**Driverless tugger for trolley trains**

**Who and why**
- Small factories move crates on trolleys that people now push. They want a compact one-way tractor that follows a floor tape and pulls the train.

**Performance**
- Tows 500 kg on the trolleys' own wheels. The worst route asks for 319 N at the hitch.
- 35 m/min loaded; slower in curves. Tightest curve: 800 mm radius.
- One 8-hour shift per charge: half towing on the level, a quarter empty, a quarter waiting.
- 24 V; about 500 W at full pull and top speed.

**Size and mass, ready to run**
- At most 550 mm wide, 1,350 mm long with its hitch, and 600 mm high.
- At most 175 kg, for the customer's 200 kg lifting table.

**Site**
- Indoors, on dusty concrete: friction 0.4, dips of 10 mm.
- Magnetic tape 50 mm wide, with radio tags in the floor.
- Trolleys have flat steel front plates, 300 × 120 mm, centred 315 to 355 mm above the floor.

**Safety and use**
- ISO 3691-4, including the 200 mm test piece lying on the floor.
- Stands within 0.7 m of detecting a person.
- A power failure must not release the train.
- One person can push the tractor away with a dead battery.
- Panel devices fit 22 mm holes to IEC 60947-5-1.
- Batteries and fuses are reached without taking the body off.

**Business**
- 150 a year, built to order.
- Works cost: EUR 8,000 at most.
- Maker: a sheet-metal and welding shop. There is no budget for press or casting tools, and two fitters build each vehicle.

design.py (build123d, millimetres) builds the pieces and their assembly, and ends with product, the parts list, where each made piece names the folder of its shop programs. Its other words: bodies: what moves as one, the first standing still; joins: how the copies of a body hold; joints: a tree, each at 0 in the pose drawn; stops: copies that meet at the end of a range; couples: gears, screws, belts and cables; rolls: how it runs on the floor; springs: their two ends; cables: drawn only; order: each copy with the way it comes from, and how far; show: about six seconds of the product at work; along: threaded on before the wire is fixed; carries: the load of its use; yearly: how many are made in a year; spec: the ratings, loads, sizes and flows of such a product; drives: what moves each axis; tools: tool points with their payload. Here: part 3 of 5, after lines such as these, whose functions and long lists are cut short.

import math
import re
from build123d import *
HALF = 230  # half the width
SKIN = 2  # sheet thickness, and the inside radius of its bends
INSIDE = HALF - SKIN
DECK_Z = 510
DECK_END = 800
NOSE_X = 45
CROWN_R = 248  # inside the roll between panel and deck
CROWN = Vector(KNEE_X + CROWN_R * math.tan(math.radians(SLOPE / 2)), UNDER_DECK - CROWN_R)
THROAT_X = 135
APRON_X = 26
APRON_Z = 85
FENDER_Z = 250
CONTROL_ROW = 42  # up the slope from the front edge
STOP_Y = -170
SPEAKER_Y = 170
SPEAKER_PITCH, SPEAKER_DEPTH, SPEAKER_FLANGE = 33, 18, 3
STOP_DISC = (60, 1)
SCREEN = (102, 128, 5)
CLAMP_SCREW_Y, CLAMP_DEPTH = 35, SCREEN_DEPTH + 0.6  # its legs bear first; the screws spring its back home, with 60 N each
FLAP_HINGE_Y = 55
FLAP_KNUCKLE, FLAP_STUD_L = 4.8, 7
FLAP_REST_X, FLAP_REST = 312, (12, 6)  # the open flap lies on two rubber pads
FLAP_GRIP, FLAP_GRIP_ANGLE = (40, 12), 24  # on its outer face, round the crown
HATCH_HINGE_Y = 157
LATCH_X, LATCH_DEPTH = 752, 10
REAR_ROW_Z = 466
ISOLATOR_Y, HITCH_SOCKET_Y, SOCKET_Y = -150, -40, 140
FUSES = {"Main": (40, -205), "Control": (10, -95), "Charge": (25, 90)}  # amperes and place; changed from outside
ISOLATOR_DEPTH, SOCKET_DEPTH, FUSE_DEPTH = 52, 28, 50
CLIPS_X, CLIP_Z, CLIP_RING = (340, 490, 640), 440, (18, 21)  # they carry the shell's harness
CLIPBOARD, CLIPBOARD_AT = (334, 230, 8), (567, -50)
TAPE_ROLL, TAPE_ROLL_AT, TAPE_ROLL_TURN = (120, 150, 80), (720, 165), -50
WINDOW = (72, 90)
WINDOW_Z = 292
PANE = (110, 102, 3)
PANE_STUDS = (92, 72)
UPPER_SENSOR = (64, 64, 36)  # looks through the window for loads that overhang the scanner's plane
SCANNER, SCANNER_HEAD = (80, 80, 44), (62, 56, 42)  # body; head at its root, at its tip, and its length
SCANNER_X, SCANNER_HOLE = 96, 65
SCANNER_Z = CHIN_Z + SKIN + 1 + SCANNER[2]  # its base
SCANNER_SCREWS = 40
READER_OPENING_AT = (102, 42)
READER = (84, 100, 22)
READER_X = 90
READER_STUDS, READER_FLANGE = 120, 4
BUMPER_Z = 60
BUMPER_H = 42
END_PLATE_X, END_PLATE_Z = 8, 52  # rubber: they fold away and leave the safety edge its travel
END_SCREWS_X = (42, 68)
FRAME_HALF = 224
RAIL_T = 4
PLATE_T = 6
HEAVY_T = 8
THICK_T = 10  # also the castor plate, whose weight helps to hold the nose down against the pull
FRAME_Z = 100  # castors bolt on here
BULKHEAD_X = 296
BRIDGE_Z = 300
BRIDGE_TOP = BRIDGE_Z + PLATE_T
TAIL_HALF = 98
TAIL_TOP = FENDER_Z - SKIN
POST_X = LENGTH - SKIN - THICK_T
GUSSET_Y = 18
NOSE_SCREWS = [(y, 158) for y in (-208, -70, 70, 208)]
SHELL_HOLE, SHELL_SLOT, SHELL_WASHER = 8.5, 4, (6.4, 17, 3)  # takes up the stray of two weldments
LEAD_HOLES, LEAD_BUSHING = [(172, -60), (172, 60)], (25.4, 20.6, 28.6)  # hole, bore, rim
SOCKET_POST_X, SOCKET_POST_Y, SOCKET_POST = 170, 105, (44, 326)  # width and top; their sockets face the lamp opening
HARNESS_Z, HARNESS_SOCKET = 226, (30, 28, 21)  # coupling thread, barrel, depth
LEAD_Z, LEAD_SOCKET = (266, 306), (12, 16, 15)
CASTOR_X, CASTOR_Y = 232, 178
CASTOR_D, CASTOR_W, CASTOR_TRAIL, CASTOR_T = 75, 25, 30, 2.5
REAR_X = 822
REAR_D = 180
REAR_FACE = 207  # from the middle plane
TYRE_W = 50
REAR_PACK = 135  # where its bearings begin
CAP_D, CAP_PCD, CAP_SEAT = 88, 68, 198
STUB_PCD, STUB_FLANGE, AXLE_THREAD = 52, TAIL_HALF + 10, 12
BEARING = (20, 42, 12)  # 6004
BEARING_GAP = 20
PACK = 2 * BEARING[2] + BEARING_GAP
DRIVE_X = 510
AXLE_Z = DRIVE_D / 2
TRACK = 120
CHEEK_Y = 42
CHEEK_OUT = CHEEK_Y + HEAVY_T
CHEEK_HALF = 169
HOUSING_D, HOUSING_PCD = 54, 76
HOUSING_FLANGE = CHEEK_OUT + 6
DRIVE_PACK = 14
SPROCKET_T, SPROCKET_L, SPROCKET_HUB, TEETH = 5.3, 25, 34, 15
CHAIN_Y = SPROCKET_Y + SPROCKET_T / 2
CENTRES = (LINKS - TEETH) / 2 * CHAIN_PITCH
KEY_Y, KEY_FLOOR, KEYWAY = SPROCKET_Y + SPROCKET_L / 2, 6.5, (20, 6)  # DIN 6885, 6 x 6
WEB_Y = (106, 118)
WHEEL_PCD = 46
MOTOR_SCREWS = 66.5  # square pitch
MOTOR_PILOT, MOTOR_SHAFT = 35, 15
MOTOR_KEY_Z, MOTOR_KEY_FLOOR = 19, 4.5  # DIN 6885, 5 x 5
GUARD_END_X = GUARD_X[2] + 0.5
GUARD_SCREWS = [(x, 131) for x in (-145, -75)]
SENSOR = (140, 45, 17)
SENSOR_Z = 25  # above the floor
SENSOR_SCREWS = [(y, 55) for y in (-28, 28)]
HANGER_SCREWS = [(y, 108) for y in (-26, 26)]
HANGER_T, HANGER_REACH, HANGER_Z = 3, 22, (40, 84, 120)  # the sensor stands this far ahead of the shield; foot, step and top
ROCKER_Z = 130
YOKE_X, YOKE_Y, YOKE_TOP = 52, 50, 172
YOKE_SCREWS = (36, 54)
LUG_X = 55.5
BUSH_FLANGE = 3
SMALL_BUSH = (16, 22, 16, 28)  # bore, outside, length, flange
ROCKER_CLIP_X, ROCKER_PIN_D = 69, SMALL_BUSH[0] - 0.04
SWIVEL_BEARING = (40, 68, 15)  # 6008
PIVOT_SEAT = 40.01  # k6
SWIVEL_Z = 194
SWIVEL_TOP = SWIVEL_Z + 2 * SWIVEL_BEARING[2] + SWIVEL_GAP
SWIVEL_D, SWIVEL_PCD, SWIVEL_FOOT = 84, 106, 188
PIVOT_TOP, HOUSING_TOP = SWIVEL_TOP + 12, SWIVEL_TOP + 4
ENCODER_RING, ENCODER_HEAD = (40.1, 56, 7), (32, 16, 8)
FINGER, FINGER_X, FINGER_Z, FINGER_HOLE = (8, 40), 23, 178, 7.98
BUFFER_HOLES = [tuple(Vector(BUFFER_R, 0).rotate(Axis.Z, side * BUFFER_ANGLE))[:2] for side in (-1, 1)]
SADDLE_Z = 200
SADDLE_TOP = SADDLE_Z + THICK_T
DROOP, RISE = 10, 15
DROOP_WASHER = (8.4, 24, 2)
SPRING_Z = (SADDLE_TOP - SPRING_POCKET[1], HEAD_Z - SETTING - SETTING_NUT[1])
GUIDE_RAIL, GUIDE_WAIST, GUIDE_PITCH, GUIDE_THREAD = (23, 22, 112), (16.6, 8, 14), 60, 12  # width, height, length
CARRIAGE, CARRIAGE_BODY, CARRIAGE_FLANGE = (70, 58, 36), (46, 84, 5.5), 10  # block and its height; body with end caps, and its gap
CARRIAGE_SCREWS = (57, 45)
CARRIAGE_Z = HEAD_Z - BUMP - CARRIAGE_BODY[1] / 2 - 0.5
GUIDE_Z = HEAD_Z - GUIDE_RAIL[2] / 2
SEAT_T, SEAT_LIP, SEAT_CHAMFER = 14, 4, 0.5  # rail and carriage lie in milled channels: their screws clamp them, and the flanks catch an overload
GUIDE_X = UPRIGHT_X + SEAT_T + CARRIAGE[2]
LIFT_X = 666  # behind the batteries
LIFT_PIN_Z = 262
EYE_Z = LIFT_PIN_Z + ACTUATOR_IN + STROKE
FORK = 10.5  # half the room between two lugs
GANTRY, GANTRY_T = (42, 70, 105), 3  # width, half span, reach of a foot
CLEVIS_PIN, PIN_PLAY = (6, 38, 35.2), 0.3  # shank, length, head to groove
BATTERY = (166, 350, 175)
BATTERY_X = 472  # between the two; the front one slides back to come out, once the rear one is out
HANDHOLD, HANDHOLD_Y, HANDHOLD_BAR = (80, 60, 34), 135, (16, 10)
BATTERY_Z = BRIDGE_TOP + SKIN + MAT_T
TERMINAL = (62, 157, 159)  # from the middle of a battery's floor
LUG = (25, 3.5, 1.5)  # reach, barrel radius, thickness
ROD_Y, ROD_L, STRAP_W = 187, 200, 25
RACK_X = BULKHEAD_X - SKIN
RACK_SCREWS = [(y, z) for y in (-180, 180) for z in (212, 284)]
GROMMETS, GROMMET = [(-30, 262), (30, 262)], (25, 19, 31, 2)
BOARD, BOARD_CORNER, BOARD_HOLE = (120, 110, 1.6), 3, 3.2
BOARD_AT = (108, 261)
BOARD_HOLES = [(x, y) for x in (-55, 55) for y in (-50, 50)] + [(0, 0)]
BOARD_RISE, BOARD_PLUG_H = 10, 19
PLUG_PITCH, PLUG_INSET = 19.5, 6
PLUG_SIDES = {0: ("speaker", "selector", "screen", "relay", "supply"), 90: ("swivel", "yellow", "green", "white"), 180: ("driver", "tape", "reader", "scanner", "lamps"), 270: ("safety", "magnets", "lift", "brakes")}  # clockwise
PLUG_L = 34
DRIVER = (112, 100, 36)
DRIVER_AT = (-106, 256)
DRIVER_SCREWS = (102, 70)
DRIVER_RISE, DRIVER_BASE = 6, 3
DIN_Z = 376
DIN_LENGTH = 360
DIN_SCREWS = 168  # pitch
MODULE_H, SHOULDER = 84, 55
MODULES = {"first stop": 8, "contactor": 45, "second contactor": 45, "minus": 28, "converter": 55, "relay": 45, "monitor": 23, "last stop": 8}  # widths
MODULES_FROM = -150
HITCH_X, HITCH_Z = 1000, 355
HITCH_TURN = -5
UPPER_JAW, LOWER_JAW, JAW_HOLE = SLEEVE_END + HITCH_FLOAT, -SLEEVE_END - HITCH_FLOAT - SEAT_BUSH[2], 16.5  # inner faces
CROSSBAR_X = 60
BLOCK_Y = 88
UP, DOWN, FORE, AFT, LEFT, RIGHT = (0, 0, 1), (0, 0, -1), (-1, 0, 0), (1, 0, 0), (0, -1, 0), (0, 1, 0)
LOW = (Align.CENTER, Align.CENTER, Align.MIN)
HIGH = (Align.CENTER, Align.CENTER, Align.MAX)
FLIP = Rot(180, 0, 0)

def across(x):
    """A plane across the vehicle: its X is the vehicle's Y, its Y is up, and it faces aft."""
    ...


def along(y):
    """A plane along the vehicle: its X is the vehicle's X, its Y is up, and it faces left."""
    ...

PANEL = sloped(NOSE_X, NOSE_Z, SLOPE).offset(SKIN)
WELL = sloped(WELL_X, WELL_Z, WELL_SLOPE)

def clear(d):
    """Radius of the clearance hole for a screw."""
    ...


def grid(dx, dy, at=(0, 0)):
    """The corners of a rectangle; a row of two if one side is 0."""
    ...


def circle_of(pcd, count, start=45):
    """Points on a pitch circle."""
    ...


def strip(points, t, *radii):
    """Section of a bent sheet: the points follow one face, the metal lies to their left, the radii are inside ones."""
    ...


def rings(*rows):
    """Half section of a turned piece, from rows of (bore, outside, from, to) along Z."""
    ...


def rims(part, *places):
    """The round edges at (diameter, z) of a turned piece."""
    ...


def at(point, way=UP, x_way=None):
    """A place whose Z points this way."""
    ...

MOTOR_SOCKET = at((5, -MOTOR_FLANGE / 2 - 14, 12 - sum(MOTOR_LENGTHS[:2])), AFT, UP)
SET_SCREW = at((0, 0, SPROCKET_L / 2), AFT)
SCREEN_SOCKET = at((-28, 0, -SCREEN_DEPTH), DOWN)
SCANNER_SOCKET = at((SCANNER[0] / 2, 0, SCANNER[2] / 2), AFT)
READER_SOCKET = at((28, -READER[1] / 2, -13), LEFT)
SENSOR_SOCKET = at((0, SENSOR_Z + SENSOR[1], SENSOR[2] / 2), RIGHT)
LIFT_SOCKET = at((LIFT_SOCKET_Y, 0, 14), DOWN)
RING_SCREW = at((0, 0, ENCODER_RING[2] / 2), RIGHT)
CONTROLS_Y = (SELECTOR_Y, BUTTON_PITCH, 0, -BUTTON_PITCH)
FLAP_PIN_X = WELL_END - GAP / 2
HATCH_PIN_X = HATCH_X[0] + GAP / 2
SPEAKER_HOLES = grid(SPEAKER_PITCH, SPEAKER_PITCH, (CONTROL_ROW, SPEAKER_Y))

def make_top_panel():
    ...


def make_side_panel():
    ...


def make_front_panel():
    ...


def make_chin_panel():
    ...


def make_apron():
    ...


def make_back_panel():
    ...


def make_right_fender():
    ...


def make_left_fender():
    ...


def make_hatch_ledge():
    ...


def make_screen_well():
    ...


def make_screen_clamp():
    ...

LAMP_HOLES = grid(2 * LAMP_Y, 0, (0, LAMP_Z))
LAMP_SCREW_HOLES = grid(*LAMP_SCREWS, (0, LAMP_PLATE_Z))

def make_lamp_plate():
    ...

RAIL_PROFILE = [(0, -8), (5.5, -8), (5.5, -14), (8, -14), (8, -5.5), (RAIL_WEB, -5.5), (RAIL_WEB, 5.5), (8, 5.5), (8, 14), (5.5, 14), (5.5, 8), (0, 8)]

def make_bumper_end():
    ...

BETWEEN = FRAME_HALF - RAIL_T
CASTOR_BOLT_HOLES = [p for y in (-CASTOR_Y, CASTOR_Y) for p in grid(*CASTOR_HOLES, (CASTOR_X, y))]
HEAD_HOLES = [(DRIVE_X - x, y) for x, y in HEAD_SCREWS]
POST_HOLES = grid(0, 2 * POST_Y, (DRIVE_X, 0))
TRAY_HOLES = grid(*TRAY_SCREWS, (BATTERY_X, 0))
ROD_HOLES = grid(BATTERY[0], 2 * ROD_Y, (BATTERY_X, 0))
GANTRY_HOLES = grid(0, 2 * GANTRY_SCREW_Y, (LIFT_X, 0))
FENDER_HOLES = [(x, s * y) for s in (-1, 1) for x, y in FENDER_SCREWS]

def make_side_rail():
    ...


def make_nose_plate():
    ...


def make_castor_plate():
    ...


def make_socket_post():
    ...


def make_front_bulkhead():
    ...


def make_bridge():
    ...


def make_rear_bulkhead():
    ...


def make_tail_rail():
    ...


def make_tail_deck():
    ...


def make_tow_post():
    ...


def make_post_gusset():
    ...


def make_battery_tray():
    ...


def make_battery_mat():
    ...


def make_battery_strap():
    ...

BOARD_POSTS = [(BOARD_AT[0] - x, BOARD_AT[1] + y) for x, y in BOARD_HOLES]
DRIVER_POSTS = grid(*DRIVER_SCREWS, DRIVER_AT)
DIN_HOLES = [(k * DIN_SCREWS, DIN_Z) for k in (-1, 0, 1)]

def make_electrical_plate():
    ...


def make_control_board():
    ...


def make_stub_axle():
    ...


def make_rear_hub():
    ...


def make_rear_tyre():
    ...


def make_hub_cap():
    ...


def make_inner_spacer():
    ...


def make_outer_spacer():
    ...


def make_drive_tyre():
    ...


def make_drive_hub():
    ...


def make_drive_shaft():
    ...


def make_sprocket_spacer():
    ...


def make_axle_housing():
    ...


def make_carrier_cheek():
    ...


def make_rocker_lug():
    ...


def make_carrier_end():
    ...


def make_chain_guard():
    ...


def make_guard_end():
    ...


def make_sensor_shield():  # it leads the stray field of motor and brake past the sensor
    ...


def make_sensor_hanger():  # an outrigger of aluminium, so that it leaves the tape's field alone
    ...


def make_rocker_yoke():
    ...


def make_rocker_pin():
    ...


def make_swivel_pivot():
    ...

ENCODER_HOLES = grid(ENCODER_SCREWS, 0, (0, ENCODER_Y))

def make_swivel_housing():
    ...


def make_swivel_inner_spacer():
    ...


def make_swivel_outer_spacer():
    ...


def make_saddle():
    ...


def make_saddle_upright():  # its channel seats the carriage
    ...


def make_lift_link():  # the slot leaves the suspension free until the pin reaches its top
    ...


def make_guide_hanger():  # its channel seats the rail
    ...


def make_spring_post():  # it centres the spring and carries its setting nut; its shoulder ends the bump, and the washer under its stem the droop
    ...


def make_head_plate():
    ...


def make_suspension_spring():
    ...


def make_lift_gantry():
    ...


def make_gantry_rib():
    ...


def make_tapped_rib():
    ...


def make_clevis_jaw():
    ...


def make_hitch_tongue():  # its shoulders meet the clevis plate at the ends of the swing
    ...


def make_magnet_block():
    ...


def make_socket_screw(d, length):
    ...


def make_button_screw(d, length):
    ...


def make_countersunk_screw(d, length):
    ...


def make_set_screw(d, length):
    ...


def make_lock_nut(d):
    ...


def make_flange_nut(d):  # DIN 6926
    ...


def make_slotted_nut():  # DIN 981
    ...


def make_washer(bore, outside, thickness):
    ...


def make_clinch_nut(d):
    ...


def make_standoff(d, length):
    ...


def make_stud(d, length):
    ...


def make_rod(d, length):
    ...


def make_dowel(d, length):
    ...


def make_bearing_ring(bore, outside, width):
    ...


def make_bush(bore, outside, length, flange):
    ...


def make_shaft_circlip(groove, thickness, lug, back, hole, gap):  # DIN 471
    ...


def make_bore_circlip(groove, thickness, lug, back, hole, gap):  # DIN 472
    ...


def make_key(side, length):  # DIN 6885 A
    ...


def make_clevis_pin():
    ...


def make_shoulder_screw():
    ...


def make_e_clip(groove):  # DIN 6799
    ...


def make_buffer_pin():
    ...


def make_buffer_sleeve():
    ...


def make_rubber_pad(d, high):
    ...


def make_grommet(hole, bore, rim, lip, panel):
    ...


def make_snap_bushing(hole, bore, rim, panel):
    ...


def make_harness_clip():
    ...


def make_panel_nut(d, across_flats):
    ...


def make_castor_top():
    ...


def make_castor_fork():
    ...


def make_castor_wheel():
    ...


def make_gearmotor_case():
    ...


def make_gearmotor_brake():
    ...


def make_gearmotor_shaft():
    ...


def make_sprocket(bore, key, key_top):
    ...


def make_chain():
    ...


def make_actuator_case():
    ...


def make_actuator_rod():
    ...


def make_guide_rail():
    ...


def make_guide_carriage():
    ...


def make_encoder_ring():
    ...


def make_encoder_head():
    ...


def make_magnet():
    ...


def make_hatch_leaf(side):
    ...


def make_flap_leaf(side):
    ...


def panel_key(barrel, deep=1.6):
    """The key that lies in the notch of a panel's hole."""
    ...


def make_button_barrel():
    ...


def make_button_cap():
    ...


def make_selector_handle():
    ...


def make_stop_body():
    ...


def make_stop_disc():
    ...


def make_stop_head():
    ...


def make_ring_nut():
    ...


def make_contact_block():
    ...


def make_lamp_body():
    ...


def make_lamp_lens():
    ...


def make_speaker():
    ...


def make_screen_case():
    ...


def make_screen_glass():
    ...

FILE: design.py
def make_scanner():
    (deep, wide, high), (root, tip, long) = SCANNER, SCANNER_HEAD
    with BuildPart() as scanner:
        with BuildSketch():
            RectangleRounded(deep, wide, 4)
        extrude(amount=high)
        with Locations((0, 0, high)):  # optics
            Cone(root / 2, tip / 2, long, align=LOW)
        with Locations(SCANNER_SOCKET):
            Cylinder(6, 10, align=LOW)
        with Locations(grid(0, SCANNER_SCREWS)):
            Hole(2, 10)
    return scanner.part


def make_upper_sensor():
    with BuildPart() as sensor:
        with BuildSketch():
            RectangleRounded(PANE[0], WINDOW[1], 5)
            with Locations(grid(*PANE_STUDS)):
                Circle(clear(4), mode=Mode.SUBTRACT)
        extrude(amount=SKIN)
        with BuildSketch():
            RectangleRounded(*UPPER_SENSOR[:2], 4)
        extrude(amount=UPPER_SENSOR[2])
        with Locations(grid(26, 0)):  # sender and receiver
            Hole(10, 1)
    return sensor.part


def make_reader():
    with BuildPart() as reader:
        with BuildSketch():
            RectangleRounded(*READER[:2], 5)
        extrude(amount=-READER[2])
        with BuildSketch():
            SlotCenterToCenter(READER_STUDS, 18, rotation=90)
            with Locations(grid(0, READER_STUDS)):
                Circle(clear(4), mode=Mode.SUBTRACT)
        extrude(amount=-READER_FLANGE)
        with Locations(READER_SOCKET):
            Cylinder(6, 10, align=LOW)
    return reader.part


def make_tape_sensor():
    long, high, thick = SENSOR
    with BuildPart() as sensor:
        with BuildSketch():
            with Locations((0, SENSOR_Z + high / 2)):
                RectangleRounded(long, high, 3)
            with Locations(SENSOR_SCREWS):
                Circle(clear(4), mode=Mode.SUBTRACT)
        extrude(amount=thick)
        with Locations(SENSOR_SOCKET):
            Cylinder(6, 10, align=LOW)
    return sensor.part


def make_round_plug(d):
    with BuildPart() as plug:
        revolve(rings((d, d + 3, 0, 9), (0, d + 3, 9, 14), (0, d + 1, 14, PLUG_L)), Axis.Z)
        chamfer(rims(plug, (d + 1, PLUG_L)), 2)
    return plug.part


def make_safety_edge():
    with BuildPart() as edge:
        with BuildSketch() as profile:
            with Locations((APRON_X, 0)):
                Rectangle(APRON_X - SKIN, BUMPER_H, align=(Align.MAX, Align.CENTER))
            fillet(profile.vertices().group_by(Axis.X)[-1], 10)
            with Locations((16.5, 0)):  # chamber with the contact strip
                SlotOverall(BUMPER_H - 9, 12, rotation=90, mode=Mode.SUBTRACT)
            Polygon(*RAIL_PROFILE[:4], *RAIL_PROFILE[-4:], align=None, mode=Mode.SUBTRACT)
        extrude(amount=HALF, both=True)
    return edge.part


def make_battery():
    wide, long, high = BATTERY
    terminals = grid(0, 2 * TERMINAL[1], (TERMINAL[0], 0))
    with BuildPart() as battery:
        with BuildSketch():
            RectangleRounded(wide, long, 6)
        extrude(amount=high)
        with Locations([(x, y, TERMINAL[2] - 4) for x, y in terminals]):
            Box(44, 40, high, align=LOW, mode=Mode.SUBTRACT)
            Cylinder(8, 4, align=LOW)
        with Locations([(x, y, TERMINAL[2]) for x, y in terminals]):
            Hole(3, 14)
        with Locations([(x, y, high) for x, y in grid(0, 2 * HANDHOLD_Y)]):  # handles
            Box(*HANDHOLD, align=HIGH, mode=Mode.SUBTRACT)
            Box(HANDHOLD[0], *HANDHOLD_BAR, align=HIGH)
    return battery.part


def make_lug():
    with BuildPart() as lug:
        with BuildSketch():
            Circle(5.5)
            Rectangle(12, 7, align=(Align.MIN, Align.CENTER))
            Circle(3.2, mode=Mode.SUBTRACT)
        extrude(amount=LUG[2])
        with Locations(Location((11, 0, LUG[1]), (0, 90, 0))):
            Cylinder(LUG[1], LUG[0] - 11, align=LOW)
    return lug.part


def make_isolator_plate():
    with BuildPart() as plate:
        Cylinder(11, 14, align=HIGH)
        add(panel_key(22))
        Box(15, 15, 18, align=HIGH)  # the contact block snaps on here
        with Locations((0, 0, -17)):
            Box(15.8, 6, 1, align=HIGH)
        with BuildSketch():
            RectangleRounded(48, 48, 5)
        extrude(amount=5)
        revolve(rings((0, 8.1, -18, 5), (0, 11.2, -18, -15.9)), Axis.Z, mode=Mode.SUBTRACT)
    return plate.part


def make_isolator_knob():
    with BuildPart() as knob:
        revolve(rings((0, 11, -17.8, -16), (0, 8, -16, 5.1), (0, 36, 5.1, 12)), Axis.Z)
        with BuildSketch(Plane.XY.offset(12)):
            SlotOverall(38, 10)
        extrude(amount=14, taper=4)
    return knob.part


def make_isolator_block():
    with BuildPart() as block:
        with BuildSketch(Plane.XY.offset(-14)):
            RectangleRounded(48, 48, 4)
        extrude(amount=14 - ISOLATOR_DEPTH)
        Box(15, 15, 18, align=HIGH, mode=Mode.SUBTRACT)
        with Locations((0, 0, -17)):
            Box(15.8, 6, 1, align=HIGH, mode=Mode.SUBTRACT)
    return block.part


def make_charge_socket():
    with BuildPart() as socket:
        revolve(rings((0, 22, -SOCKET_DEPTH, 0), (0, 30, 0, 3), (0, 22, 3, 14)), Axis.Z)
        with Locations([(x, y, 14) for x, y in grid(7, 0)]):  # the live contacts lie deep in their holes
            Hole(2, 12)
        with Locations((0, 6.5, 14)):  # pilot contact
            Hole(1.2, 12)
        add(panel_key(22))
    return socket.part


def make_fuse_holder():
    with BuildPart() as holder:
        revolve(rings((0, 19, -FUSE_DEPTH, -14), (0, 22, -14, 0), (0, 30, 0, 3), (0, 22, 3, 20)), Axis.Z)
        fillet(rims(holder, (22, 20)), 2)
        with Locations((0, 0, 6)), PolarLocations(11, 12):  # ribs on the screw cap
            Cylinder(1, 14, align=LOW, mode=Mode.SUBTRACT)
        add(panel_key(22))
    return holder.part


def make_panel_socket(coupling, barrel, depth):
    with BuildPart() as socket:
        revolve(rings((0, barrel, -depth, 0), (0, barrel + 8, 0, 3), (0, coupling, 3, 13)), Axis.Z)
        chamfer(rims(socket, (barrel, -depth), (coupling, 13)), 0.6)
        add(panel_key(barrel))
    return socket.part


def make_din_rail():  # EN 60715, 35 x 7.5
    with BuildPart() as rail:
        extrude(Plane.YZ * strip([(-17.5, 6.5), (-13.5, 6.5), (-13.5, 0), (13.5, 0), (13.5, 6.5), (17.5, 6.5)], 1, 0.5), DIN_LENGTH / 2, both=True)
        with GridLocations(DIN_SCREWS, 0, 3, 1):
            Hole(clear(4))
    return rail.part


def make_module(width, high=MODULE_H, shoulder=SHOULDER, nose=72):
    """Switchgear that clips on the rail, with push-in terminals on its two shoulders."""
    with BuildPart() as module:
        with BuildSketch(Plane.YZ):
            with Locations((0, 3)):
                Rectangle(high, shoulder - 3, align=(Align.CENTER, Align.MIN))
                Rectangle(45, nose - 3, align=(Align.CENTER, Align.MIN))
            Rectangle(29, 13, mode=Mode.SUBTRACT)
            with Locations((0, 7)):
                Rectangle(35, 1, mode=Mode.SUBTRACT)
        extrude(amount=width / 2 - 0.2, both=True)
    return module.part


def make_driver():
    wide, high, deep = DRIVER
    with BuildPart() as driver:
        with BuildSketch():
            RectangleRounded(wide, high, 3)
            with Locations(grid(*DRIVER_SCREWS)):
                Circle(clear(4), mode=Mode.SUBTRACT)
        extrude(amount=DRIVER_BASE)
        Box(wide - 22, high, deep, align=LOW)
        with Locations((0, 0, deep)), GridLocations(9, 0, 9, 1):  # cooling ribs between the two terminal rows
            Box(5, high - 48, 12, align=HIGH, mode=Mode.SUBTRACT)
    return driver.part


def make_board_plug():
    with BuildPart() as plug:
        Box(16.6, 7.2, 9, align=LOW)
        with Locations((0, 0, 9)):
            Box(16, 9, BOARD_PLUG_H - 9, align=LOW)
    return plug.part


# ======== Loose things on the deck


def make_clipboard():
    with BuildPart() as board:
        with BuildSketch():
            RectangleRounded(*CLIPBOARD[:2], 8)
        extrude(amount=CLIPBOARD[2])
    return board.part


def make_mouse():
    with BuildPart() as mouse:
        for z, long, wide, back in ((0, 104, 56, 0), (12, 112, 62, 0), (27, 88, 52, 4), (36, 36, 24, 10)):
            with BuildSketch(Plane.XY.offset(z)), Locations((back, 0)):
                Ellipse(long / 2, wide / 2)
        loft()
    return mouse.part


def make_tape_roll():
    core, outside, high = TAPE_ROLL
    with BuildPart() as roll:
        revolve(rings((core, outside, 0, high)), Axis.Z)
        with BuildSketch(along(1 - outside / 2)):  # the loose end
            Polygon((0, 0), (0, high), (-30, high), (-75, 12), (-120, 0), align=None)
        extrude(amount=1)
    return roll.part

# ======== Fasteners, by what they hold. Screws in the frame, drive unit, hubs and hitch go in with medium threadlocker, as do the battery rods, buffer pins, lift eye screw and pin handle

STANDARD = {
    "Castor bolt": "ISO4762 M8x25",
    "Castor nut": "ISO10511 M8",
    "Stub axle screw": "ISO4762 M8x20",
    "Hub cap screw": "ISO7380 M5x10",
    "Housing screw": "ISO4762 M6x16",
    "Wheel screw": "ISO4762 M8x20",
    "Wheel sprocket screw": "ISO4026 M6x5",
    "Motor sprocket screw": "ISO4026 M5x8",
    "Motor washer": "ISO7089 M6",
    "Motor screw": "ISO4762 M6x20",
    "Guard screw": "ISO7380 M5x10",
    "Hanger washer": "ISO7089 M4",
    "Hanger screw": "ISO4762 M4x10",
    "Sensor nut": "CLINCH M4",
    "Sensor screw": "ISO4762 M4x25",
    "Yoke screw": "ISO4762 M8x16",
    "Saddle screw": "ISO4762 M8x20",
    "Encoder screw": "ISO4762 M3x14",
    "Encoder ring screw": "ISO4026 M3x6",
    "Carriage screw": "ISO4762 M6x20",
    "Guide screw": "ISO4762 M6x25",
    "Post screw": "ISO7380 M8x25",
    "Droop screw": "ISO7380 M8x16",
    "Head plate screw": "ISO7380 M10x16",
    "Gantry washer": "ISO7089 M6",
    "Gantry screw": "ISO4762 M6x12",
    "Lift washer": "ISO7089 M6",
    "Lift E-clip": "DIN6799 5",
    "Tray screw": "ISO7380 M6x10",
    "Battery rod": f"ROD M6x{ROD_L}",
    "Strap nut": "ISO10511 M6",
    "Terminal screw": "ISO4762 M6x12",
    "Electrical plate screw": "ISO4762 M6x10",
    "Board standoff": f"STANDOFF M3x{BOARD_RISE + SKIN}",
    "Board screw": "ISO7380 M3x8",
    "Driver standoff": f"STANDOFF M4x{DRIVER_RISE + SKIN}",
    "Driver screw": "ISO4762 M4x10",
    "Rail nut": "CLINCH M4",
    "Rail screw": "ISO7380 M4x8",
    "Shell screw": "ISO7380 M6x12",
    "Lamp plate nut": "CLINCH M4",
    "Lamp plate screw": "ISO7380 M4x8",
    "Window stud": "STUD M4x15",
    "Window nut": "ISO10511 M4",
    "Scanner washer": "ISO7089 M4",
    "Scanner screw": "ISO4762 M4x10",
    "Bracket nut": "CLINCH M4",
    "Bracket screw": "ISO4762 M4x8",
    "Reader stud": "STUD M4x15",
    "Reader nut": "ISO10511 M4",
    "Speaker stud": "STUD M3x10",
    "Speaker nut": "ISO10511 M3",
    "Screen screw": "ISO4762 M4x10",
    "Bumper nut": "CLINCH M5",
    "Bumper screw": "ISO7380 M5x8",
    "End plate nut": "CLINCH M4",
    "End plate screw": "ISO7380 M4x8",
    "Deck nut": "CLINCH M5",
    "Hatch nut": "CLINCH M5",
    "Hinge screw": "ISO10642 M5x12",
    "Flap hinge nut": "ISO10511 M3",
    "Flap rest": "FOOT {}x{}".format(*FLAP_REST),
    "Clevis bolt": "ISO4762 M10x20",
    "Block screw": "ISO4762 M6x25",
    "Magnet screw": "ISO4762 M10x40",
}
WASHERS = {4: (4.3, 9, 0.8), 6: (6.4, 12, 1.6)}
MAKERS = {
    "ISO4762": make_socket_screw,
    "ISO7380": make_button_screw,
    "ISO10642": make_countersunk_screw,
    "ISO4026": make_set_screw,
    "ISO10511": make_lock_nut,
    "ISO7089": lambda d: make_washer(*WASHERS[d]),
    "FOOT": make_rubber_pad,
    "DIN6799": make_e_clip,
    "CLINCH": make_clinch_nut,
    "STANDOFF": make_standoff,
    "STUD": make_stud,
    "ROD": make_rod,
}

# Circlips: groove, thickness, lug, back, plier hole, gap
CLIP_16, CLIP_20, CLIP_40 = (15.2, 1, 3.7, 2.2, 1.7, 3.3), (19, 1.2, 4, 2.6, 2, 3.6), (37.5, 1.75, 6, 4.4, 2.5, 5.6)
CLIP_42, CLIP_68 = (44.5, 1.75, 5.9, 4.1, 2.5, 7.1), (71, 2.5, 7.8, 6.1, 3, 11)


def make_standard(name):
    family, size = STANDARD[name].split()
    return MAKERS[family](*map(int, re.findall(r"\d+", size)))


# ======== Places


def spots(frames, points, z=0):
    """These points of each frame, at a height along its Z."""
    return [frame * Pos(x, y, z) for frame in frames for x, y in points]


def under(frames, points, z=0):
    """The same, facing the other way."""
    return [place * FLIP for place in spots(frames, points, z)]


def each(frames, *places):
    return [frame * place for frame in frames for place in places]


def stack(frames, *heights):
    return [frame * Pos(0, 0, z) for frame in frames for z in heights]


def point(place, x=0, y=0, z=0):
    return tuple(round(v, 3) for v in (place * Pos(x, y, z)).position)


def way(place, direction=UP):
    return tuple(round(v, 5) for v in (place * Pos(direction)).position - place.position)


HERE = Location()
FLOOR, ACROSS = [HERE], [Plane.YZ.location]
ON_PANEL, IN_WELL = [PANEL.location], [WELL.location]

CASTORS = [Location((CASTOR_X, y, FRAME_Z), (0, 0, 180)) for y in (-CASTOR_Y, CASTOR_Y)]
CASTOR_AXLES = each(CASTORS, at((-CASTOR_TRAIL, 0, CASTOR_D / 2 - FRAME_Z), RIGHT))
REAR = [at((REAR_X, 0, REAR_D / 2), side, AFT) for side in (LEFT, RIGHT)]
SECOND = BEARING[2] + BEARING_GAP  # from one bearing of a pair to the other

UNIT = Pos(DRIVE_X, 0, 0)
HALVES = [UNIT * Rot(0, 0, 180), UNIT]  # left, right
HEAD = UNIT * Rot(0, 0, 180)  # saddle, guide and head plate
AXLES = each(HALVES, at((0, 0, AXLE_Z), RIGHT, AFT))
SHAFTS = each(AXLES, Rot(0, 0, 90 - 180 / TEETH))
WHEEL_SPROCKETS = stack(SHAFTS, CHAIN_Y)
MOTORS = each(AXLES, Pos(-CENTRES, 0, CHEEK_Y))
MOTOR_SHAFTS = each(MOTORS, Rot(0, 0, 90))
MOTOR_SPROCKETS = each(stack(MOTOR_SHAFTS, CHAIN_Y - CHEEK_Y), FLIP)
MOTOR_PLUGS = each(MOTORS, MOTOR_SOCKET * Pos(0, 0, 1))
ROCKER_ENDS = each(HALVES, at((0, 0, ROCKER_Z), AFT))
SHIELD_X = DRIVE_X - CHEEK_HALF - SKIN
HANGER_AT, SENSOR_AT = (at((SHIELD_X - reach, 0, 0), FORE, LEFT) for reach in (HANGER_T, HANGER_REACH))
SENSOR_PLUG = SENSOR_AT * SENSOR_SOCKET * Pos(0, 0, 1)
POSTS = spots(FLOOR, POST_HOLES)
GUIDE_AT = HEAD * at((GUIDE_X, 0, GUIDE_Z), FORE, LEFT)
ENCODER_AT = Pos(DRIVE_X, 0, HOUSING_TOP + 0.5)
CARRIAGE_AT = HEAD * at((GUIDE_X, 0, CARRIAGE_Z), FORE, LEFT)
BUFFERS = under([UNIT], BUFFER_HOLES, SWIVEL_FOOT)
FORKS = (LIFT_X - FORK - PLATE_T, LIFT_X + FORK)
ROD_PIN = at((FORKS[0] - PIN_PLAY, 0, LIFT_PIN_Z), FORE, RIGHT)
ACTUATOR_AT = at((LIFT_X, 0, EYE_Z), DOWN, RIGHT)
LIFT_PLUG = ACTUATOR_AT * LIFT_SOCKET * Pos(0, 0, 1)

BATTERIES = [Location((BATTERY_X + side * BATTERY[0] / 2, 0, BATTERY_Z), (0, 0, 90 + side * 90)) for side in (-1, 1)]
LUGS = each(BATTERIES, *[Location((TERMINAL[0], side * TERMINAL[1], TERMINAL[2]), (0, 0, side * 90)) for side in (-1, 1)])
STRAP_Z = BATTERY_Z + BATTERY[2]

MODULE_Y = {name: MODULES_FROM + sum(list(MODULES.values())[:k]) + width / 2 for k, (name, width) in enumerate(MODULES.items())}
CLIPPED = {name: at((RACK_X, y, DIN_Z), FORE, LEFT) for name, y in MODULE_Y.items()}
BOARD_PLACE = at((RACK_X - BOARD_RISE, *BOARD_AT), FORE, LEFT)
DRIVER_PLACE = at((RACK_X - DRIVER_RISE, *DRIVER_AT), FORE, LEFT)
HEADERS = {name: Rot(0, 0, turn) * Pos((k - (len(names) - 1) / 2) * PLUG_PITCH, BOARD[0 if turn % 180 else 1] / 2 - PLUG_INSET, BOARD[2]) for turn, names in PLUG_SIDES.items() for k, name in enumerate(names)}
POWER, SIGNAL, *LEAD_SOCKETS = (at((SOCKET_POST_X, side * SOCKET_POST_Y, z), FORE, UP) for z in (HARNESS_Z, *LEAD_Z) for side in (-1, 1))
LAMP_SOCKET, EDGE_SOCKET, TAG_SOCKET, UPPER_SOCKET = LEAD_SOCKETS
COUPLED, POST_BACK = Pos(0, 0, 4), Pos(0, 0, -RAIL_T) * FLIP  # a socket's plug, and its nut

SHELL_FIXINGS = under(ACROSS, NOSE_SCREWS, THROAT_X) + spots(FLOOR, FENDER_HOLES, FENDER_Z)
CONTROLS = spots(ON_PANEL, [(CONTROL_ROW, y) for y in CONTROLS_Y])
STOP = PANEL.location * Pos(CONTROL_ROW, STOP_Y, 0)
SPEAKER = PANEL.location * Pos(CONTROL_ROW, SPEAKER_Y, -SKIN) * FLIP
SCREEN_PLUG = WELL.location * SCREEN_SOCKET * Pos(0, 0, 1)
LAMPS = under(ACROSS, LAMP_HOLES, NOSE_X - SKIN)
UPPER_AT = across(NOSE_X + PANE[2]).location * Pos(0, WINDOW_Z)
SCANNER_AT = Pos(SCANNER_X, 0, SCANNER_Z) * FLIP
SCANNER_PLUG = SCANNER_AT * SCANNER_SOCKET * Pos(0, 0, 1)
READER_AT = Pos(READER_X, READER_OPENING_AT[1], APRON_Z - SKIN)
READER_PLUG = READER_AT * READER_SOCKET * Pos(0, 0, 1)
BUMPER = at((APRON_X, 0, BUMPER_Z), RIGHT, FORE)
END_SCREWS = [at((x, side[1] * (HALF + SKIN), END_PLATE_Z), side) for side in (LEFT, RIGHT) for x in END_SCREWS_X]
ISOLATOR, HITCH_SOCKET, SOCKET = spots(ACROSS, [(y, REAR_ROW_Z) for y in (ISOLATOR_Y, HITCH_SOCKET_Y, SOCKET_Y)], DECK_END)
MAIN_FUSE, CONTROL_FUSE, CHARGE_FUSE = spots(ACROSS, [(y, REAR_ROW_Z) for _, y in FUSES.values()], DECK_END)
HARNESS_CLIPS = [at((x, side * INSIDE, CLIP_Z), (0, -side, 0), (side, 0, 0)) for side in (-1, 1) for x in CLIPS_X]
BEHIND = Pos(0, 0, -SKIN) * FLIP  # the other face of a sheet
FLAP_PIN = (FLAP_PIN_X, 0, DECK_Z + FLAP_KNUCKLE / 2)
OPEN = Pos(FLAP_PIN) * Rot(0, 180, 0) * Pos(FLAP_PIN).inverse()
FLAP_HINGES = spots(FLOOR, grid(0, 2 * FLAP_HINGE_Y, (FLAP_PIN_X, 0)), DECK_Z)
GRIP_AT = Location((CROWN.X, 0, CROWN.Y), (0, -FLAP_GRIP_ANGLE, 0)) * Pos(0, 0, CROWN_R + SKIN)
HATCH_HINGES = spots(FLOOR, grid(0, 2 * HATCH_HINGE_Y, (HATCH_PIN_X, 0)), DECK_Z)
LATCH = Pos(LATCH_X, 0, DECK_Z)

HITCH = Pos(HITCH_X, 0, HITCH_Z)
BAR = HITCH * Rot(0, 0, HITCH_TURN)
BLOCKS = [BAR * at((CROSSBAR_X + THICK_T, side[1] * BLOCK_Y, 0), AFT, side) for side in (LEFT, RIGHT)]
DROP_PIN = HITCH * Pos(0, 0, UPPER_JAW + THICK_T)
SPRING_SEAT = HITCH * Pos(0, 0, LOWER_JAW + BUSH_FLANGE)
HANDLE_IN = 14  # screwed into the pin's head

if __name__ == "__main__":
    fastener = {name: make_standard(name) for name in STANDARD}
    side_rail, tail_rail, post_gusset, side_panel = make_side_rail(), make_tail_rail(), make_post_gusset(), make_side_panel()
    castor_top, castor_fork, castor_wheel = make_castor_top(), make_castor_fork(), make_castor_wheel()
    stub_axle, rear_hub, rear_tyre, hub_cap, axle_nut = make_stub_axle(), make_rear_hub(), make_rear_tyre(), make_hub_cap(), make_flange_nut(AXLE_THREAD)
    inner_ring, outer_ring = make_bearing_ring(BEARING[0], 27, BEARING[2]), make_bearing_ring(27.4, *BEARING[1:])
    swivel_inner, swivel_outer = make_bearing_ring(SWIVEL_BEARING[0], 49.6, SWIVEL_BEARING[2]), make_bearing_ring(50, *SWIVEL_BEARING[1:])
    inner_spacer, outer_spacer, sprocket_spacer = make_inner_spacer(), make_outer_spacer(), make_sprocket_spacer()
    bore_clip, shaft_clip, pin_clip = make_bore_circlip(*CLIP_42), make_shaft_circlip(*CLIP_20), make_shaft_circlip(*CLIP_16)
    cheek, rocker_lug, carrier_end, guard, guard_end = make_carrier_cheek(), make_rocker_lug(), make_carrier_end(), make_chain_guard(), make_guard_end()
    axle_housing, drive_shaft, drive_hub, drive_tyre = make_axle_housing(), make_drive_shaft(), make_drive_hub(), make_drive_tyre()
    motor_case, motor_brake, motor_shaft, chain = make_gearmotor_case(), make_gearmotor_brake(), make_gearmotor_shaft(), make_chain()
    wheel_sprocket, motor_sprocket = make_sprocket(BEARING[0], 6, 12.8), make_sprocket(MOTOR_SHAFT, 5, 9.8)
    wheel_key, motor_key, motor_plug, sensor_plug = make_key(*KEYWAY[::-1]), make_key(5, 20), make_round_plug(17), make_round_plug(12)
    small_bush, buffer_pin, buffer_sleeve = make_bush(*SMALL_BUSH), make_buffer_pin(), make_buffer_sleeve()
    post, spring, droop_washer, shell_washer = make_spring_post(), make_suspension_spring(), make_washer(*DROOP_WASHER), make_washer(*SHELL_WASHER)
    lift_link, setting_nut, strap = make_lift_link(), make_slotted_nut(), make_battery_strap()
    battery, lug, board_plug = make_battery(), make_lug(), make_board_plug()
    grommet, frame_bushing, harness_clip, fuse_holder = make_grommet(*GROMMET, SKIN), make_snap_bushing(*LEAD_BUSHING, THICK_T), make_harness_clip(), make_fuse_holder()
    socket_post, harness_socket, harness_plug, lead_socket = make_socket_post(), make_panel_socket(*HARNESS_SOCKET), make_round_plug(HARNESS_SOCKET[0]), make_panel_socket(*LEAD_SOCKET)
    harness_nut, lead_nut = make_panel_nut(HARNESS_SOCKET[1], 34), make_panel_nut(LEAD_SOCKET[1], 20)
    contactor, end_stop = make_module(MODULES["contactor"]), make_module(MODULES["first stop"], 46, 38, 38)
    barrel, ring_nut, contact_block = make_button_barrel(), make_ring_nut(), make_contact_block()
    lamp_body, lamp_lens, bumper_end = make_lamp_body(), make_lamp_lens(), make_bumper_end()
    flap_fixed, flap_moving, hatch_fixed, hatch_moving = make_flap_leaf(1), make_flap_leaf(-1), make_hatch_leaf(-1), make_hatch_leaf(1)
    jaw, tongue, block, magnet = make_clevis_jaw(), make_hitch_tongue(), make_magnet_block(), make_magnet()

    assembly = Compound(children=[
        HERE * make_bridge(),  # Bridge-1
        *[Pos(0, y, 0) * side_rail for y in (-BETWEEN, FRAME_HALF)],  # Side rail
        HERE * make_front_bulkhead(),  # Front bulkhead-1
        HERE * make_castor_plate(),  # Castor plate-1
        HERE * make_nose_plate(),  # Nose plate-1
        HERE * make_rear_bulkhead(),  # Rear bulkhead-1
        *[Pos(0, y, 0) * tail_rail for y in (HEAVY_T - TAIL_HALF, TAIL_HALF)],  # Tail rail
        HERE * make_tail_deck(),  # Tail deck-1
        HERE * make_tow_post(),  # Tow post-1
        *[Pos(POST_X, y, TAIL_TOP) * post_gusset for y in (-GUSSET_Y, GUSSET_Y)],  # Post gusset
        *[Pos(SOCKET_POST_X, y, 0) * socket_post for y in (-SOCKET_POST_Y, SOCKET_POST_Y)],  # Socket post
        *[p * frame_bushing for p in spots(FLOOR, LEAD_HOLES, FRAME_Z + THICK_T)],  # Frame bushing

        *[p * castor_top for p in CASTORS],  # Castor top
        *[p * castor_fork for p in CASTORS],  # Castor fork
        *[p * castor_wheel for p in CASTOR_AXLES],  # Castor wheel
        *[p * fastener["Castor bolt"] for p in spots(FLOOR, CASTOR_BOLT_HOLES, FRAME_Z + THICK_T)],  # Castor bolt
        *[p * fastener["Castor nut"] for p in under(FLOOR, CASTOR_BOLT_HOLES, FRAME_Z - CASTOR_T)],  # Castor nut

        *[p * stub_axle for p in REAR],  # Stub axle
        *[p * fastener["Stub axle screw"] for p in spots(REAR, circle_of(STUB_PCD, 4), STUB_FLANGE)],  # Stub axle screw
        *[p * rear_hub for p in REAR],  # Rear hub
        *[p * rear_tyre for p in stack(REAR, REAR_FACE - TYRE_W / 2)],  # Rear tyre
        *[p * inner_ring for p in stack(REAR, REAR_PACK, REAR_PACK + SECOND) + stack(AXLES, DRIVE_PACK, DRIVE_PACK + SECOND)],  # Wheel bearing inner ring
        *[p * outer_ring for p in stack(REAR, REAR_PACK, REAR_PACK + SECOND) + stack(AXLES, DRIVE_PACK, DRIVE_PACK + SECOND)],  # Wheel bearing outer ring
        *[p * inner_spacer for p in stack(REAR, REAR_PACK + BEARING[2]) + stack(AXLES, DRIVE_PACK + BEARING[2])],  # Inner spacer
        *[p * outer_spacer for p in stack(REAR, REAR_PACK + BEARING[2]) + stack(AXLES, DRIVE_PACK + BEARING[2])],  # Outer spacer
        *[p * bore_clip for p in stack(REAR, REAR_PACK - CLIP_42[1]) + stack(AXLES, DRIVE_PACK - CLIP_42[1])],  # Bearing circlip
        *[p * axle_nut for p in stack(REAR, REAR_PACK + PACK)],  # Axle nut
        *[p * hub_cap for p in stack(REAR, CAP_SEAT)],  # Hub cap
        *[p * fastener["Hub cap screw"] for p in spots(REAR, circle_of(CAP_PCD, 8, 22.5), CAP_SEAT + SKIN)],  # Hub cap screw

        *[p * cheek for p in each(HALVES, Pos(0, CHEEK_OUT, 0))],  # Carrier cheek
        *[p * rocker_lug for p in each(HALVES, Pos(LUG_X, 0, 0))],  # Rocker lug
        *[p * carrier_end for p in each(HALVES, Pos(CHEEK_HALF - RAIL_T, 0, 0))],  # Carrier end
        *[p * guard_end for p in each(HALVES, Pos(GUARD_END_X, 0, 0))],  # Guard end
        *[p * small_bush for p in under(ROCKER_ENDS, [(0, 0)], LUG_X)],  # Rocker bush
        *[p * axle_housing for p in AXLES],  # Axle housing
        *[p * fastener["Housing screw"] for p in spots(AXLES, circle_of(HOUSING_PCD, 4), HOUSING_FLANGE)],  # Housing screw
        *[p * drive_shaft for p in SHAFTS],  # Drive shaft
        *[p * shaft_clip for p in stack(SHAFTS, DRIVE_PACK - CLIP_20[1])],  # Shaft circlip
        *[p * sprocket_spacer for p in stack(SHAFTS, DRIVE_PACK + PACK)],  # Sprocket spacer
        *[p * wheel_key for p in each(SHAFTS, Pos(KEY_FLOOR, 0, KEY_Y))],  # Wheel key
        *[p * wheel_sprocket for p in WHEEL_SPROCKETS],  # Wheel sprocket
        *[p * fastener["Wheel sprocket screw"] for p in each(WHEEL_SPROCKETS, SET_SCREW * Pos(0, 0, KEY_FLOOR + 6 + 5))],  # Wheel sprocket screw
        *[p * drive_hub for p in SHAFTS],  # Drive hub
        *[p * drive_tyre for p in stack(SHAFTS, TRACK)],  # Drive tyre
        *[p * fastener["Wheel screw"] for p in spots(SHAFTS, circle_of(WHEEL_PCD, 4), WEB_Y[1])],  # Wheel screw
        *[p * motor_case for p in MOTORS],  # Gearmotor case
        *[p * motor_brake for p in MOTORS],  # Gearmotor brake
        *[p * motor_shaft for p in MOTOR_SHAFTS],  # Gearmotor shaft
        *[p * motor_plug for p in MOTOR_PLUGS],  # Motor plug
        *[p * motor_key for p in each(MOTOR_SHAFTS, Pos(MOTOR_KEY_FLOOR, 0, MOTOR_KEY_Z))],  # Motor key
        *[p * motor_sprocket for p in MOTOR_SPROCKETS],  # Motor sprocket
        *[p * fastener["Motor sprocket screw"] for p in each(MOTOR_SPROCKETS, SET_SCREW * Pos(0, 0, MOTOR_KEY_FLOOR + 5 + 8))],  # Motor sprocket screw
        *[p * fastener["Motor washer"] for p in spots(MOTORS, grid(MOTOR_SCREWS, MOTOR_SCREWS), HEAVY_T)],  # Motor washer
        *[p * fastener["Motor screw"] for p in spots(MOTORS, grid(MOTOR_SCREWS, MOTOR_SCREWS), HEAVY_T + WASHERS[6][2])],  # Motor screw
        *[p * chain for p in stack(MOTORS, CHAIN_Y - CHEEK_Y)],  # Chain
        *[p * guard for p in HALVES],  # Chain guard
        *[p * fastener["Guard screw"] for p in under(each(HALVES, Plane.XZ.location), GUARD_SCREWS, -CHEEK_OUT - SKIN)],  # Guard screw
        Pos(SHIELD_X, 0, 0) * make_sensor_shield(),  # Sensor shield-1
        Pos(SHIELD_X, 0, 0) * make_sensor_hanger(),  # Sensor hanger-1
        *[p * fastener["Sensor nut"] for p in under([SENSOR_AT], SENSOR_SCREWS, -HANGER_T)],  # Sensor nut
        *[p * fastener["Hanger washer"] for p in spots([HANGER_AT], HANGER_SCREWS)],  # Hanger washer
        *[p * fastener["Hanger screw"] for p in spots([HANGER_AT], HANGER_SCREWS, WASHERS[4][2])],  # Hanger screw
        SENSOR_AT * make_tape_sensor(),  # Tape sensor-1
        *[p * fastener["Sensor screw"] for p in spots([SENSOR_AT], SENSOR_SCREWS, SENSOR[2])],  # Sensor screw
        *[p * sensor_plug for p in (SENSOR_PLUG, LIFT_PLUG, READER_PLUG, SCREEN_PLUG, *each([*LEAD_SOCKETS, HITCH_SOCKET], COUPLED))],  # M12 plug

        UNIT * make_rocker_yoke(),  # Rocker yoke-1
        ROCKER_ENDS[1] * make_rocker_pin(),  # Rocker pin-1
        *[p * pin_clip for p in stack(ROCKER_ENDS, ROCKER_CLIP_X + 0.05)],  # Rocker circlip
        UNIT * make_swivel_pivot(),  # Swivel pivot-1
        *[p * fastener["Yoke screw"] for p in under([UNIT], grid(*YOKE_SCREWS), YOKE_TOP - PLATE_T)],  # Yoke screw
        UNIT * at((FINGER_X, 0, FINGER_Z), AFT) * make_dowel(*FINGER),  # Stop finger-1
        *[p * swivel_inner for p in stack([UNIT], SWIVEL_Z, SWIVEL_TOP - SWIVEL_BEARING[2])],  # Swivel bearing inner ring
        *[p * swivel_outer for p in stack([UNIT], SWIVEL_Z, SWIVEL_TOP - SWIVEL_BEARING[2])],  # Swivel bearing outer ring
        Pos(DRIVE_X, 0, SWIVEL_Z + SWIVEL_BEARING[2]) * make_swivel_inner_spacer(),  # Swivel inner spacer-1
        Pos(DRIVE_X, 0, SWIVEL_Z + SWIVEL_BEARING[2]) * make_swivel_outer_spacer(),  # Swivel outer spacer-1
        Pos(DRIVE_X, 0, SWIVEL_TOP) * make_shaft_circlip(*CLIP_40),  # Pivot circlip-1
        Pos(DRIVE_X, 0, SWIVEL_Z - CLIP_68[1]) * make_bore_circlip(*CLIP_68),  # Swivel circlip-1
        UNIT * make_swivel_housing(),  # Swivel housing-1
        ENCODER_AT * make_encoder_ring(),  # Encoder ring-1
        ENCODER_AT * RING_SCREW * Pos(0, 0, PIVOT_SEAT / 2 + 6) * fastener["Encoder ring screw"],  # Encoder ring screw-1
        Pos(DRIVE_X, 0, HOUSING_TOP) * make_encoder_head(),  # Encoder head-1
        *[p * fastener["Encoder screw"] for p in spots([UNIT], ENCODER_HOLES, HOUSING_TOP + ENCODER_HEAD[2])],  # Encoder screw
        *[p * buffer_pin for p in BUFFERS],  # Buffer pin
        *[p * buffer_sleeve for p in BUFFERS],  # Buffer sleeve
        HEAD * make_saddle(),  # Saddle-1
        HEAD * make_saddle_upright(),  # Saddle upright-1
        *[Pos(x, 0, 0) * lift_link for x in FORKS],  # Lift link
        *[p * fastener["Saddle screw"] for p in spots([UNIT], circle_of(SWIVEL_PCD, 4), SADDLE_TOP)],  # Saddle screw
        GUIDE_AT * make_guide_rail(),  # Guide rail-1
        CARRIAGE_AT * make_guide_carriage(),  # Guide carriage-1
        *[p * fastener["Carriage screw"] for p in under([CARRIAGE_AT], grid(*CARRIAGE_SCREWS), CARRIAGE[2] - CARRIAGE_FLANGE)],  # Carriage screw
        *[p * spring for p in stack(POSTS, SPRING_Z[0])],  # Suspension spring
        *[p * setting_nut for p in stack(POSTS, SPRING_Z[1])],  # Setting nut
        HEAD * make_head_plate(),  # Head plate-1
        HEAD * make_guide_hanger(),  # Guide hanger-1
        *[p * fastener["Guide screw"] for p in under([GUIDE_AT], grid(0, GUIDE_PITCH), -SEAT_T)],  # Guide screw
        *[p * post for p in POSTS],  # Spring post
        *[p * fastener["Post screw"] for p in stack(POSTS, BRIDGE_Z)],  # Post screw
        *[p * droop_washer for p in under(FLOOR, POST_HOLES, SADDLE_Z - DROOP)],  # Droop washer
        *[p * fastener["Droop screw"] for p in under(FLOOR, POST_HOLES, SADDLE_Z - DROOP - DROOP_WASHER[2])],  # Droop screw
        *[p * fastener["Head plate screw"] for p in spots(FLOOR, HEAD_HOLES, BRIDGE_TOP)],  # Head plate screw

        Pos(LIFT_X, 0, 0) * make_lift_gantry(),  # Lift gantry-1
        Pos(FORKS[1], 0, EYE_Z) * make_tapped_rib(),  # Tapped rib-1
        Pos(FORKS[0], 0, EYE_Z) * make_gantry_rib(),  # Gantry rib-1
        *[p * fastener["Gantry washer"] for p in spots(FLOOR, GANTRY_HOLES, BRIDGE_TOP + GANTRY_T)],  # Gantry washer
        *[p * fastener["Gantry screw"] for p in spots(FLOOR, GANTRY_HOLES, BRIDGE_TOP + GANTRY_T + WASHERS[6][2])],  # Gantry screw
        ACTUATOR_AT * make_actuator_case(),  # Lift actuator case-1
        at((LIFT_X, 0, LIFT_PIN_Z), DOWN, RIGHT) * make_actuator_rod(),  # Lift actuator rod-1
        ROD_PIN * make_clevis_pin(),  # Clevis pin-1
        ROD_PIN * Pos(0, 0, -2 * (FORK + PLATE_T + PIN_PLAY)) * FLIP * fastener["Lift washer"],  # Lift washer-1
        ROD_PIN * Pos(0, 0, -CLEVIS_PIN[2]) * FLIP * fastener["Lift E-clip"],  # Lift E-clip-1
        at((LIFT_X + FORK, 0, EYE_Z), FORE) * make_shoulder_screw(),  # Lift eye screw-1

        Pos(BATTERY_X, 0, BRIDGE_TOP) * make_battery_tray(),  # Battery tray-1
        *[p * fastener["Tray screw"] for p in spots(FLOOR, TRAY_HOLES, BRIDGE_TOP + SKIN)],  # Tray screw
        Pos(BATTERY_X, 0, BRIDGE_TOP + SKIN) * make_battery_mat(),  # Battery mat-1
        *[p * battery for p in BATTERIES],  # Battery
        *[p * fastener["Battery rod"] for p in spots(FLOOR, ROD_HOLES, BRIDGE_Z + ROD_L)],  # Battery rod
        *[p * strap for p in spots(FLOOR, grid(BATTERY[0], 0, (BATTERY_X, 0)), STRAP_Z)],  # Battery strap
        *[p * fastener["Strap nut"] for p in spots(FLOOR, ROD_HOLES, STRAP_Z + RAIL_T)],  # Strap nut
        *[p * lug for p in LUGS],  # Battery lug
        *[p * fastener["Terminal screw"] for p in stack(LUGS, LUG[2])],  # Terminal screw

        HERE * make_electrical_plate(),  # Electrical plate-1
        *[p * fastener["Electrical plate screw"] for p in under(ACROSS, RACK_SCREWS, RACK_X)],  # Electrical plate screw
        *[p * grommet for p in under(ACROSS, GROMMETS, RACK_X)],  # Grommet
        *[p * fastener["Board standoff"] for p in under(ACROSS, BOARD_POSTS, BULKHEAD_X)],  # Board standoff
        BOARD_PLACE * make_control_board(),  # Control board-1
        *[p * board_plug for p in each([BOARD_PLACE], *HEADERS.values())],  # Board connector
        *[p * fastener["Board screw"] for p in spots([BOARD_PLACE], BOARD_HOLES, BOARD[2])],  # Board screw
        *[p * fastener["Driver standoff"] for p in under(ACROSS, DRIVER_POSTS, BULKHEAD_X)],  # Driver standoff
        DRIVER_PLACE * make_driver(),  # Motor driver-1
        *[p * fastener["Driver screw"] for p in spots([DRIVER_PLACE], grid(*DRIVER_SCREWS), DRIVER_BASE)],  # Driver screw
        *[p * fastener["Rail nut"] for p in spots(ACROSS, DIN_HOLES, BULKHEAD_X)],  # Rail nut
        at((RACK_X, 0, DIN_Z), FORE, LEFT) * make_din_rail(),  # DIN rail-1
        *[p * fastener["Rail screw"] for p in under(ACROSS, DIN_HOLES, RACK_X - 1)],  # Rail screw
        *[CLIPPED[name] * end_stop for name in ("first stop", "last stop")],  # Rail end clamp
        *[CLIPPED[name] * contactor for name in ("contactor", "second contactor")],  # Contactor
        CLIPPED["minus"] * make_module(MODULES["minus"], nose=SHOULDER),  # Minus terminal block-1
        CLIPPED["converter"] * make_module(MODULES["converter"]),  # DC converter-1
        CLIPPED["relay"] * make_module(MODULES["relay"]),  # Safety relay-1
        CLIPPED["monitor"] * make_module(MODULES["monitor"]),  # Speed monitor-1
        POWER * harness_socket,  # Power socket-1
        POWER * COUPLED * harness_plug,  # Power plug-1
        SIGNAL * harness_socket,  # Signal socket-1
        SIGNAL * COUPLED * harness_plug,  # Signal plug-1
        *[p * harness_nut for p in each([POWER, SIGNAL], POST_BACK)],  # Harness socket nut
        *[p * lead_socket for p in (*LEAD_SOCKETS, HITCH_SOCKET)],  # M12 socket
        *[p * lead_nut for p in each(LEAD_SOCKETS, POST_BACK) + [HITCH_SOCKET * BEHIND]],  # M12 socket nut

        HERE * make_top_panel(),  # Top panel-1
        *[Pos(0, y, 0) * side_panel for y in (-INSIDE, HALF)],  # Side panel
        HERE * make_front_panel(),  # Front panel-1
        HERE * make_chin_panel(),  # Chin panel-1
        HERE * make_apron(),  # Apron-1
        HERE * make_back_panel(),  # Back panel-1
        HERE * make_left_fender(),  # Left fender-1
        HERE * make_right_fender(),  # Right fender-1
        HERE * make_hatch_ledge(),  # Hatch ledge-1
        HERE * make_screen_well(),  # Screen well-1
        *[p * shell_washer for p in SHELL_FIXINGS],  # Shell washer
        *[p * fastener["Shell screw"] for p in stack(SHELL_FIXINGS, SHELL_WASHER[2])],  # Shell screw

        *[p * barrel for p in CONTROLS[1:]],  # Button barrel
        CONTROLS[1] * make_button_cap(),  # White button cap-1
        CONTROLS[2] * make_button_cap(),  # Green button cap-1
        CONTROLS[3] * make_button_cap(),  # Yellow button cap-1
        *[p * ring_nut for p in each(CONTROLS[1:], BEHIND)],  # Button nut
        *[p * contact_block for p in CONTROLS[1:]],  # Button contacts
        CONTROLS[0] * barrel,  # Selector barrel-1
        CONTROLS[0] * make_selector_handle(),  # Selector handle-1
        CONTROLS[0] * BEHIND * ring_nut,  # Selector nut-1
        CONTROLS[0] * contact_block,  # Selector contacts-1
        STOP * make_stop_disc(),  # Stop disc-1
        STOP * Pos(0, 0, STOP_DISC[1]) * make_stop_body(),  # Emergency stop body-1
        STOP * Pos(0, 0, STOP_DISC[1]) * make_stop_head(),  # Emergency stop head-1
        STOP * BEHIND * ring_nut,  # Emergency stop nut-1
        STOP * Pos(0, 0, STOP_DISC[1]) * contact_block,  # Emergency stop contacts-1
        *[p * fastener["Speaker stud"] for p in under(ON_PANEL, SPEAKER_HOLES)],  # Speaker stud
        SPEAKER * make_speaker(),  # Speaker-1
        *[p * fastener["Speaker nut"] for p in under(ON_PANEL, SPEAKER_HOLES, -SKIN - SPEAKER_FLANGE)],  # Speaker nut
        WELL.location * make_screen_case(),  # Touchscreen case-1
        WELL.location * Pos(0, 0, SCREEN[2] - 2) * make_screen_glass(),  # Touchscreen glass-1
        WELL.location * make_screen_clamp(),  # Screen clamp-1
        *[p * fastener["Screen screw"] for p in under(IN_WELL, grid(0, 2 * CLAMP_SCREW_Y), -CLAMP_DEPTH - SKIN)],  # Screen screw

        HERE * make_lamp_plate(),  # Lamp plate-1
        *[p * fastener["Lamp plate nut"] for p in spots(ACROSS, LAMP_SCREW_HOLES, NOSE_X + SKIN)],  # Lamp plate nut
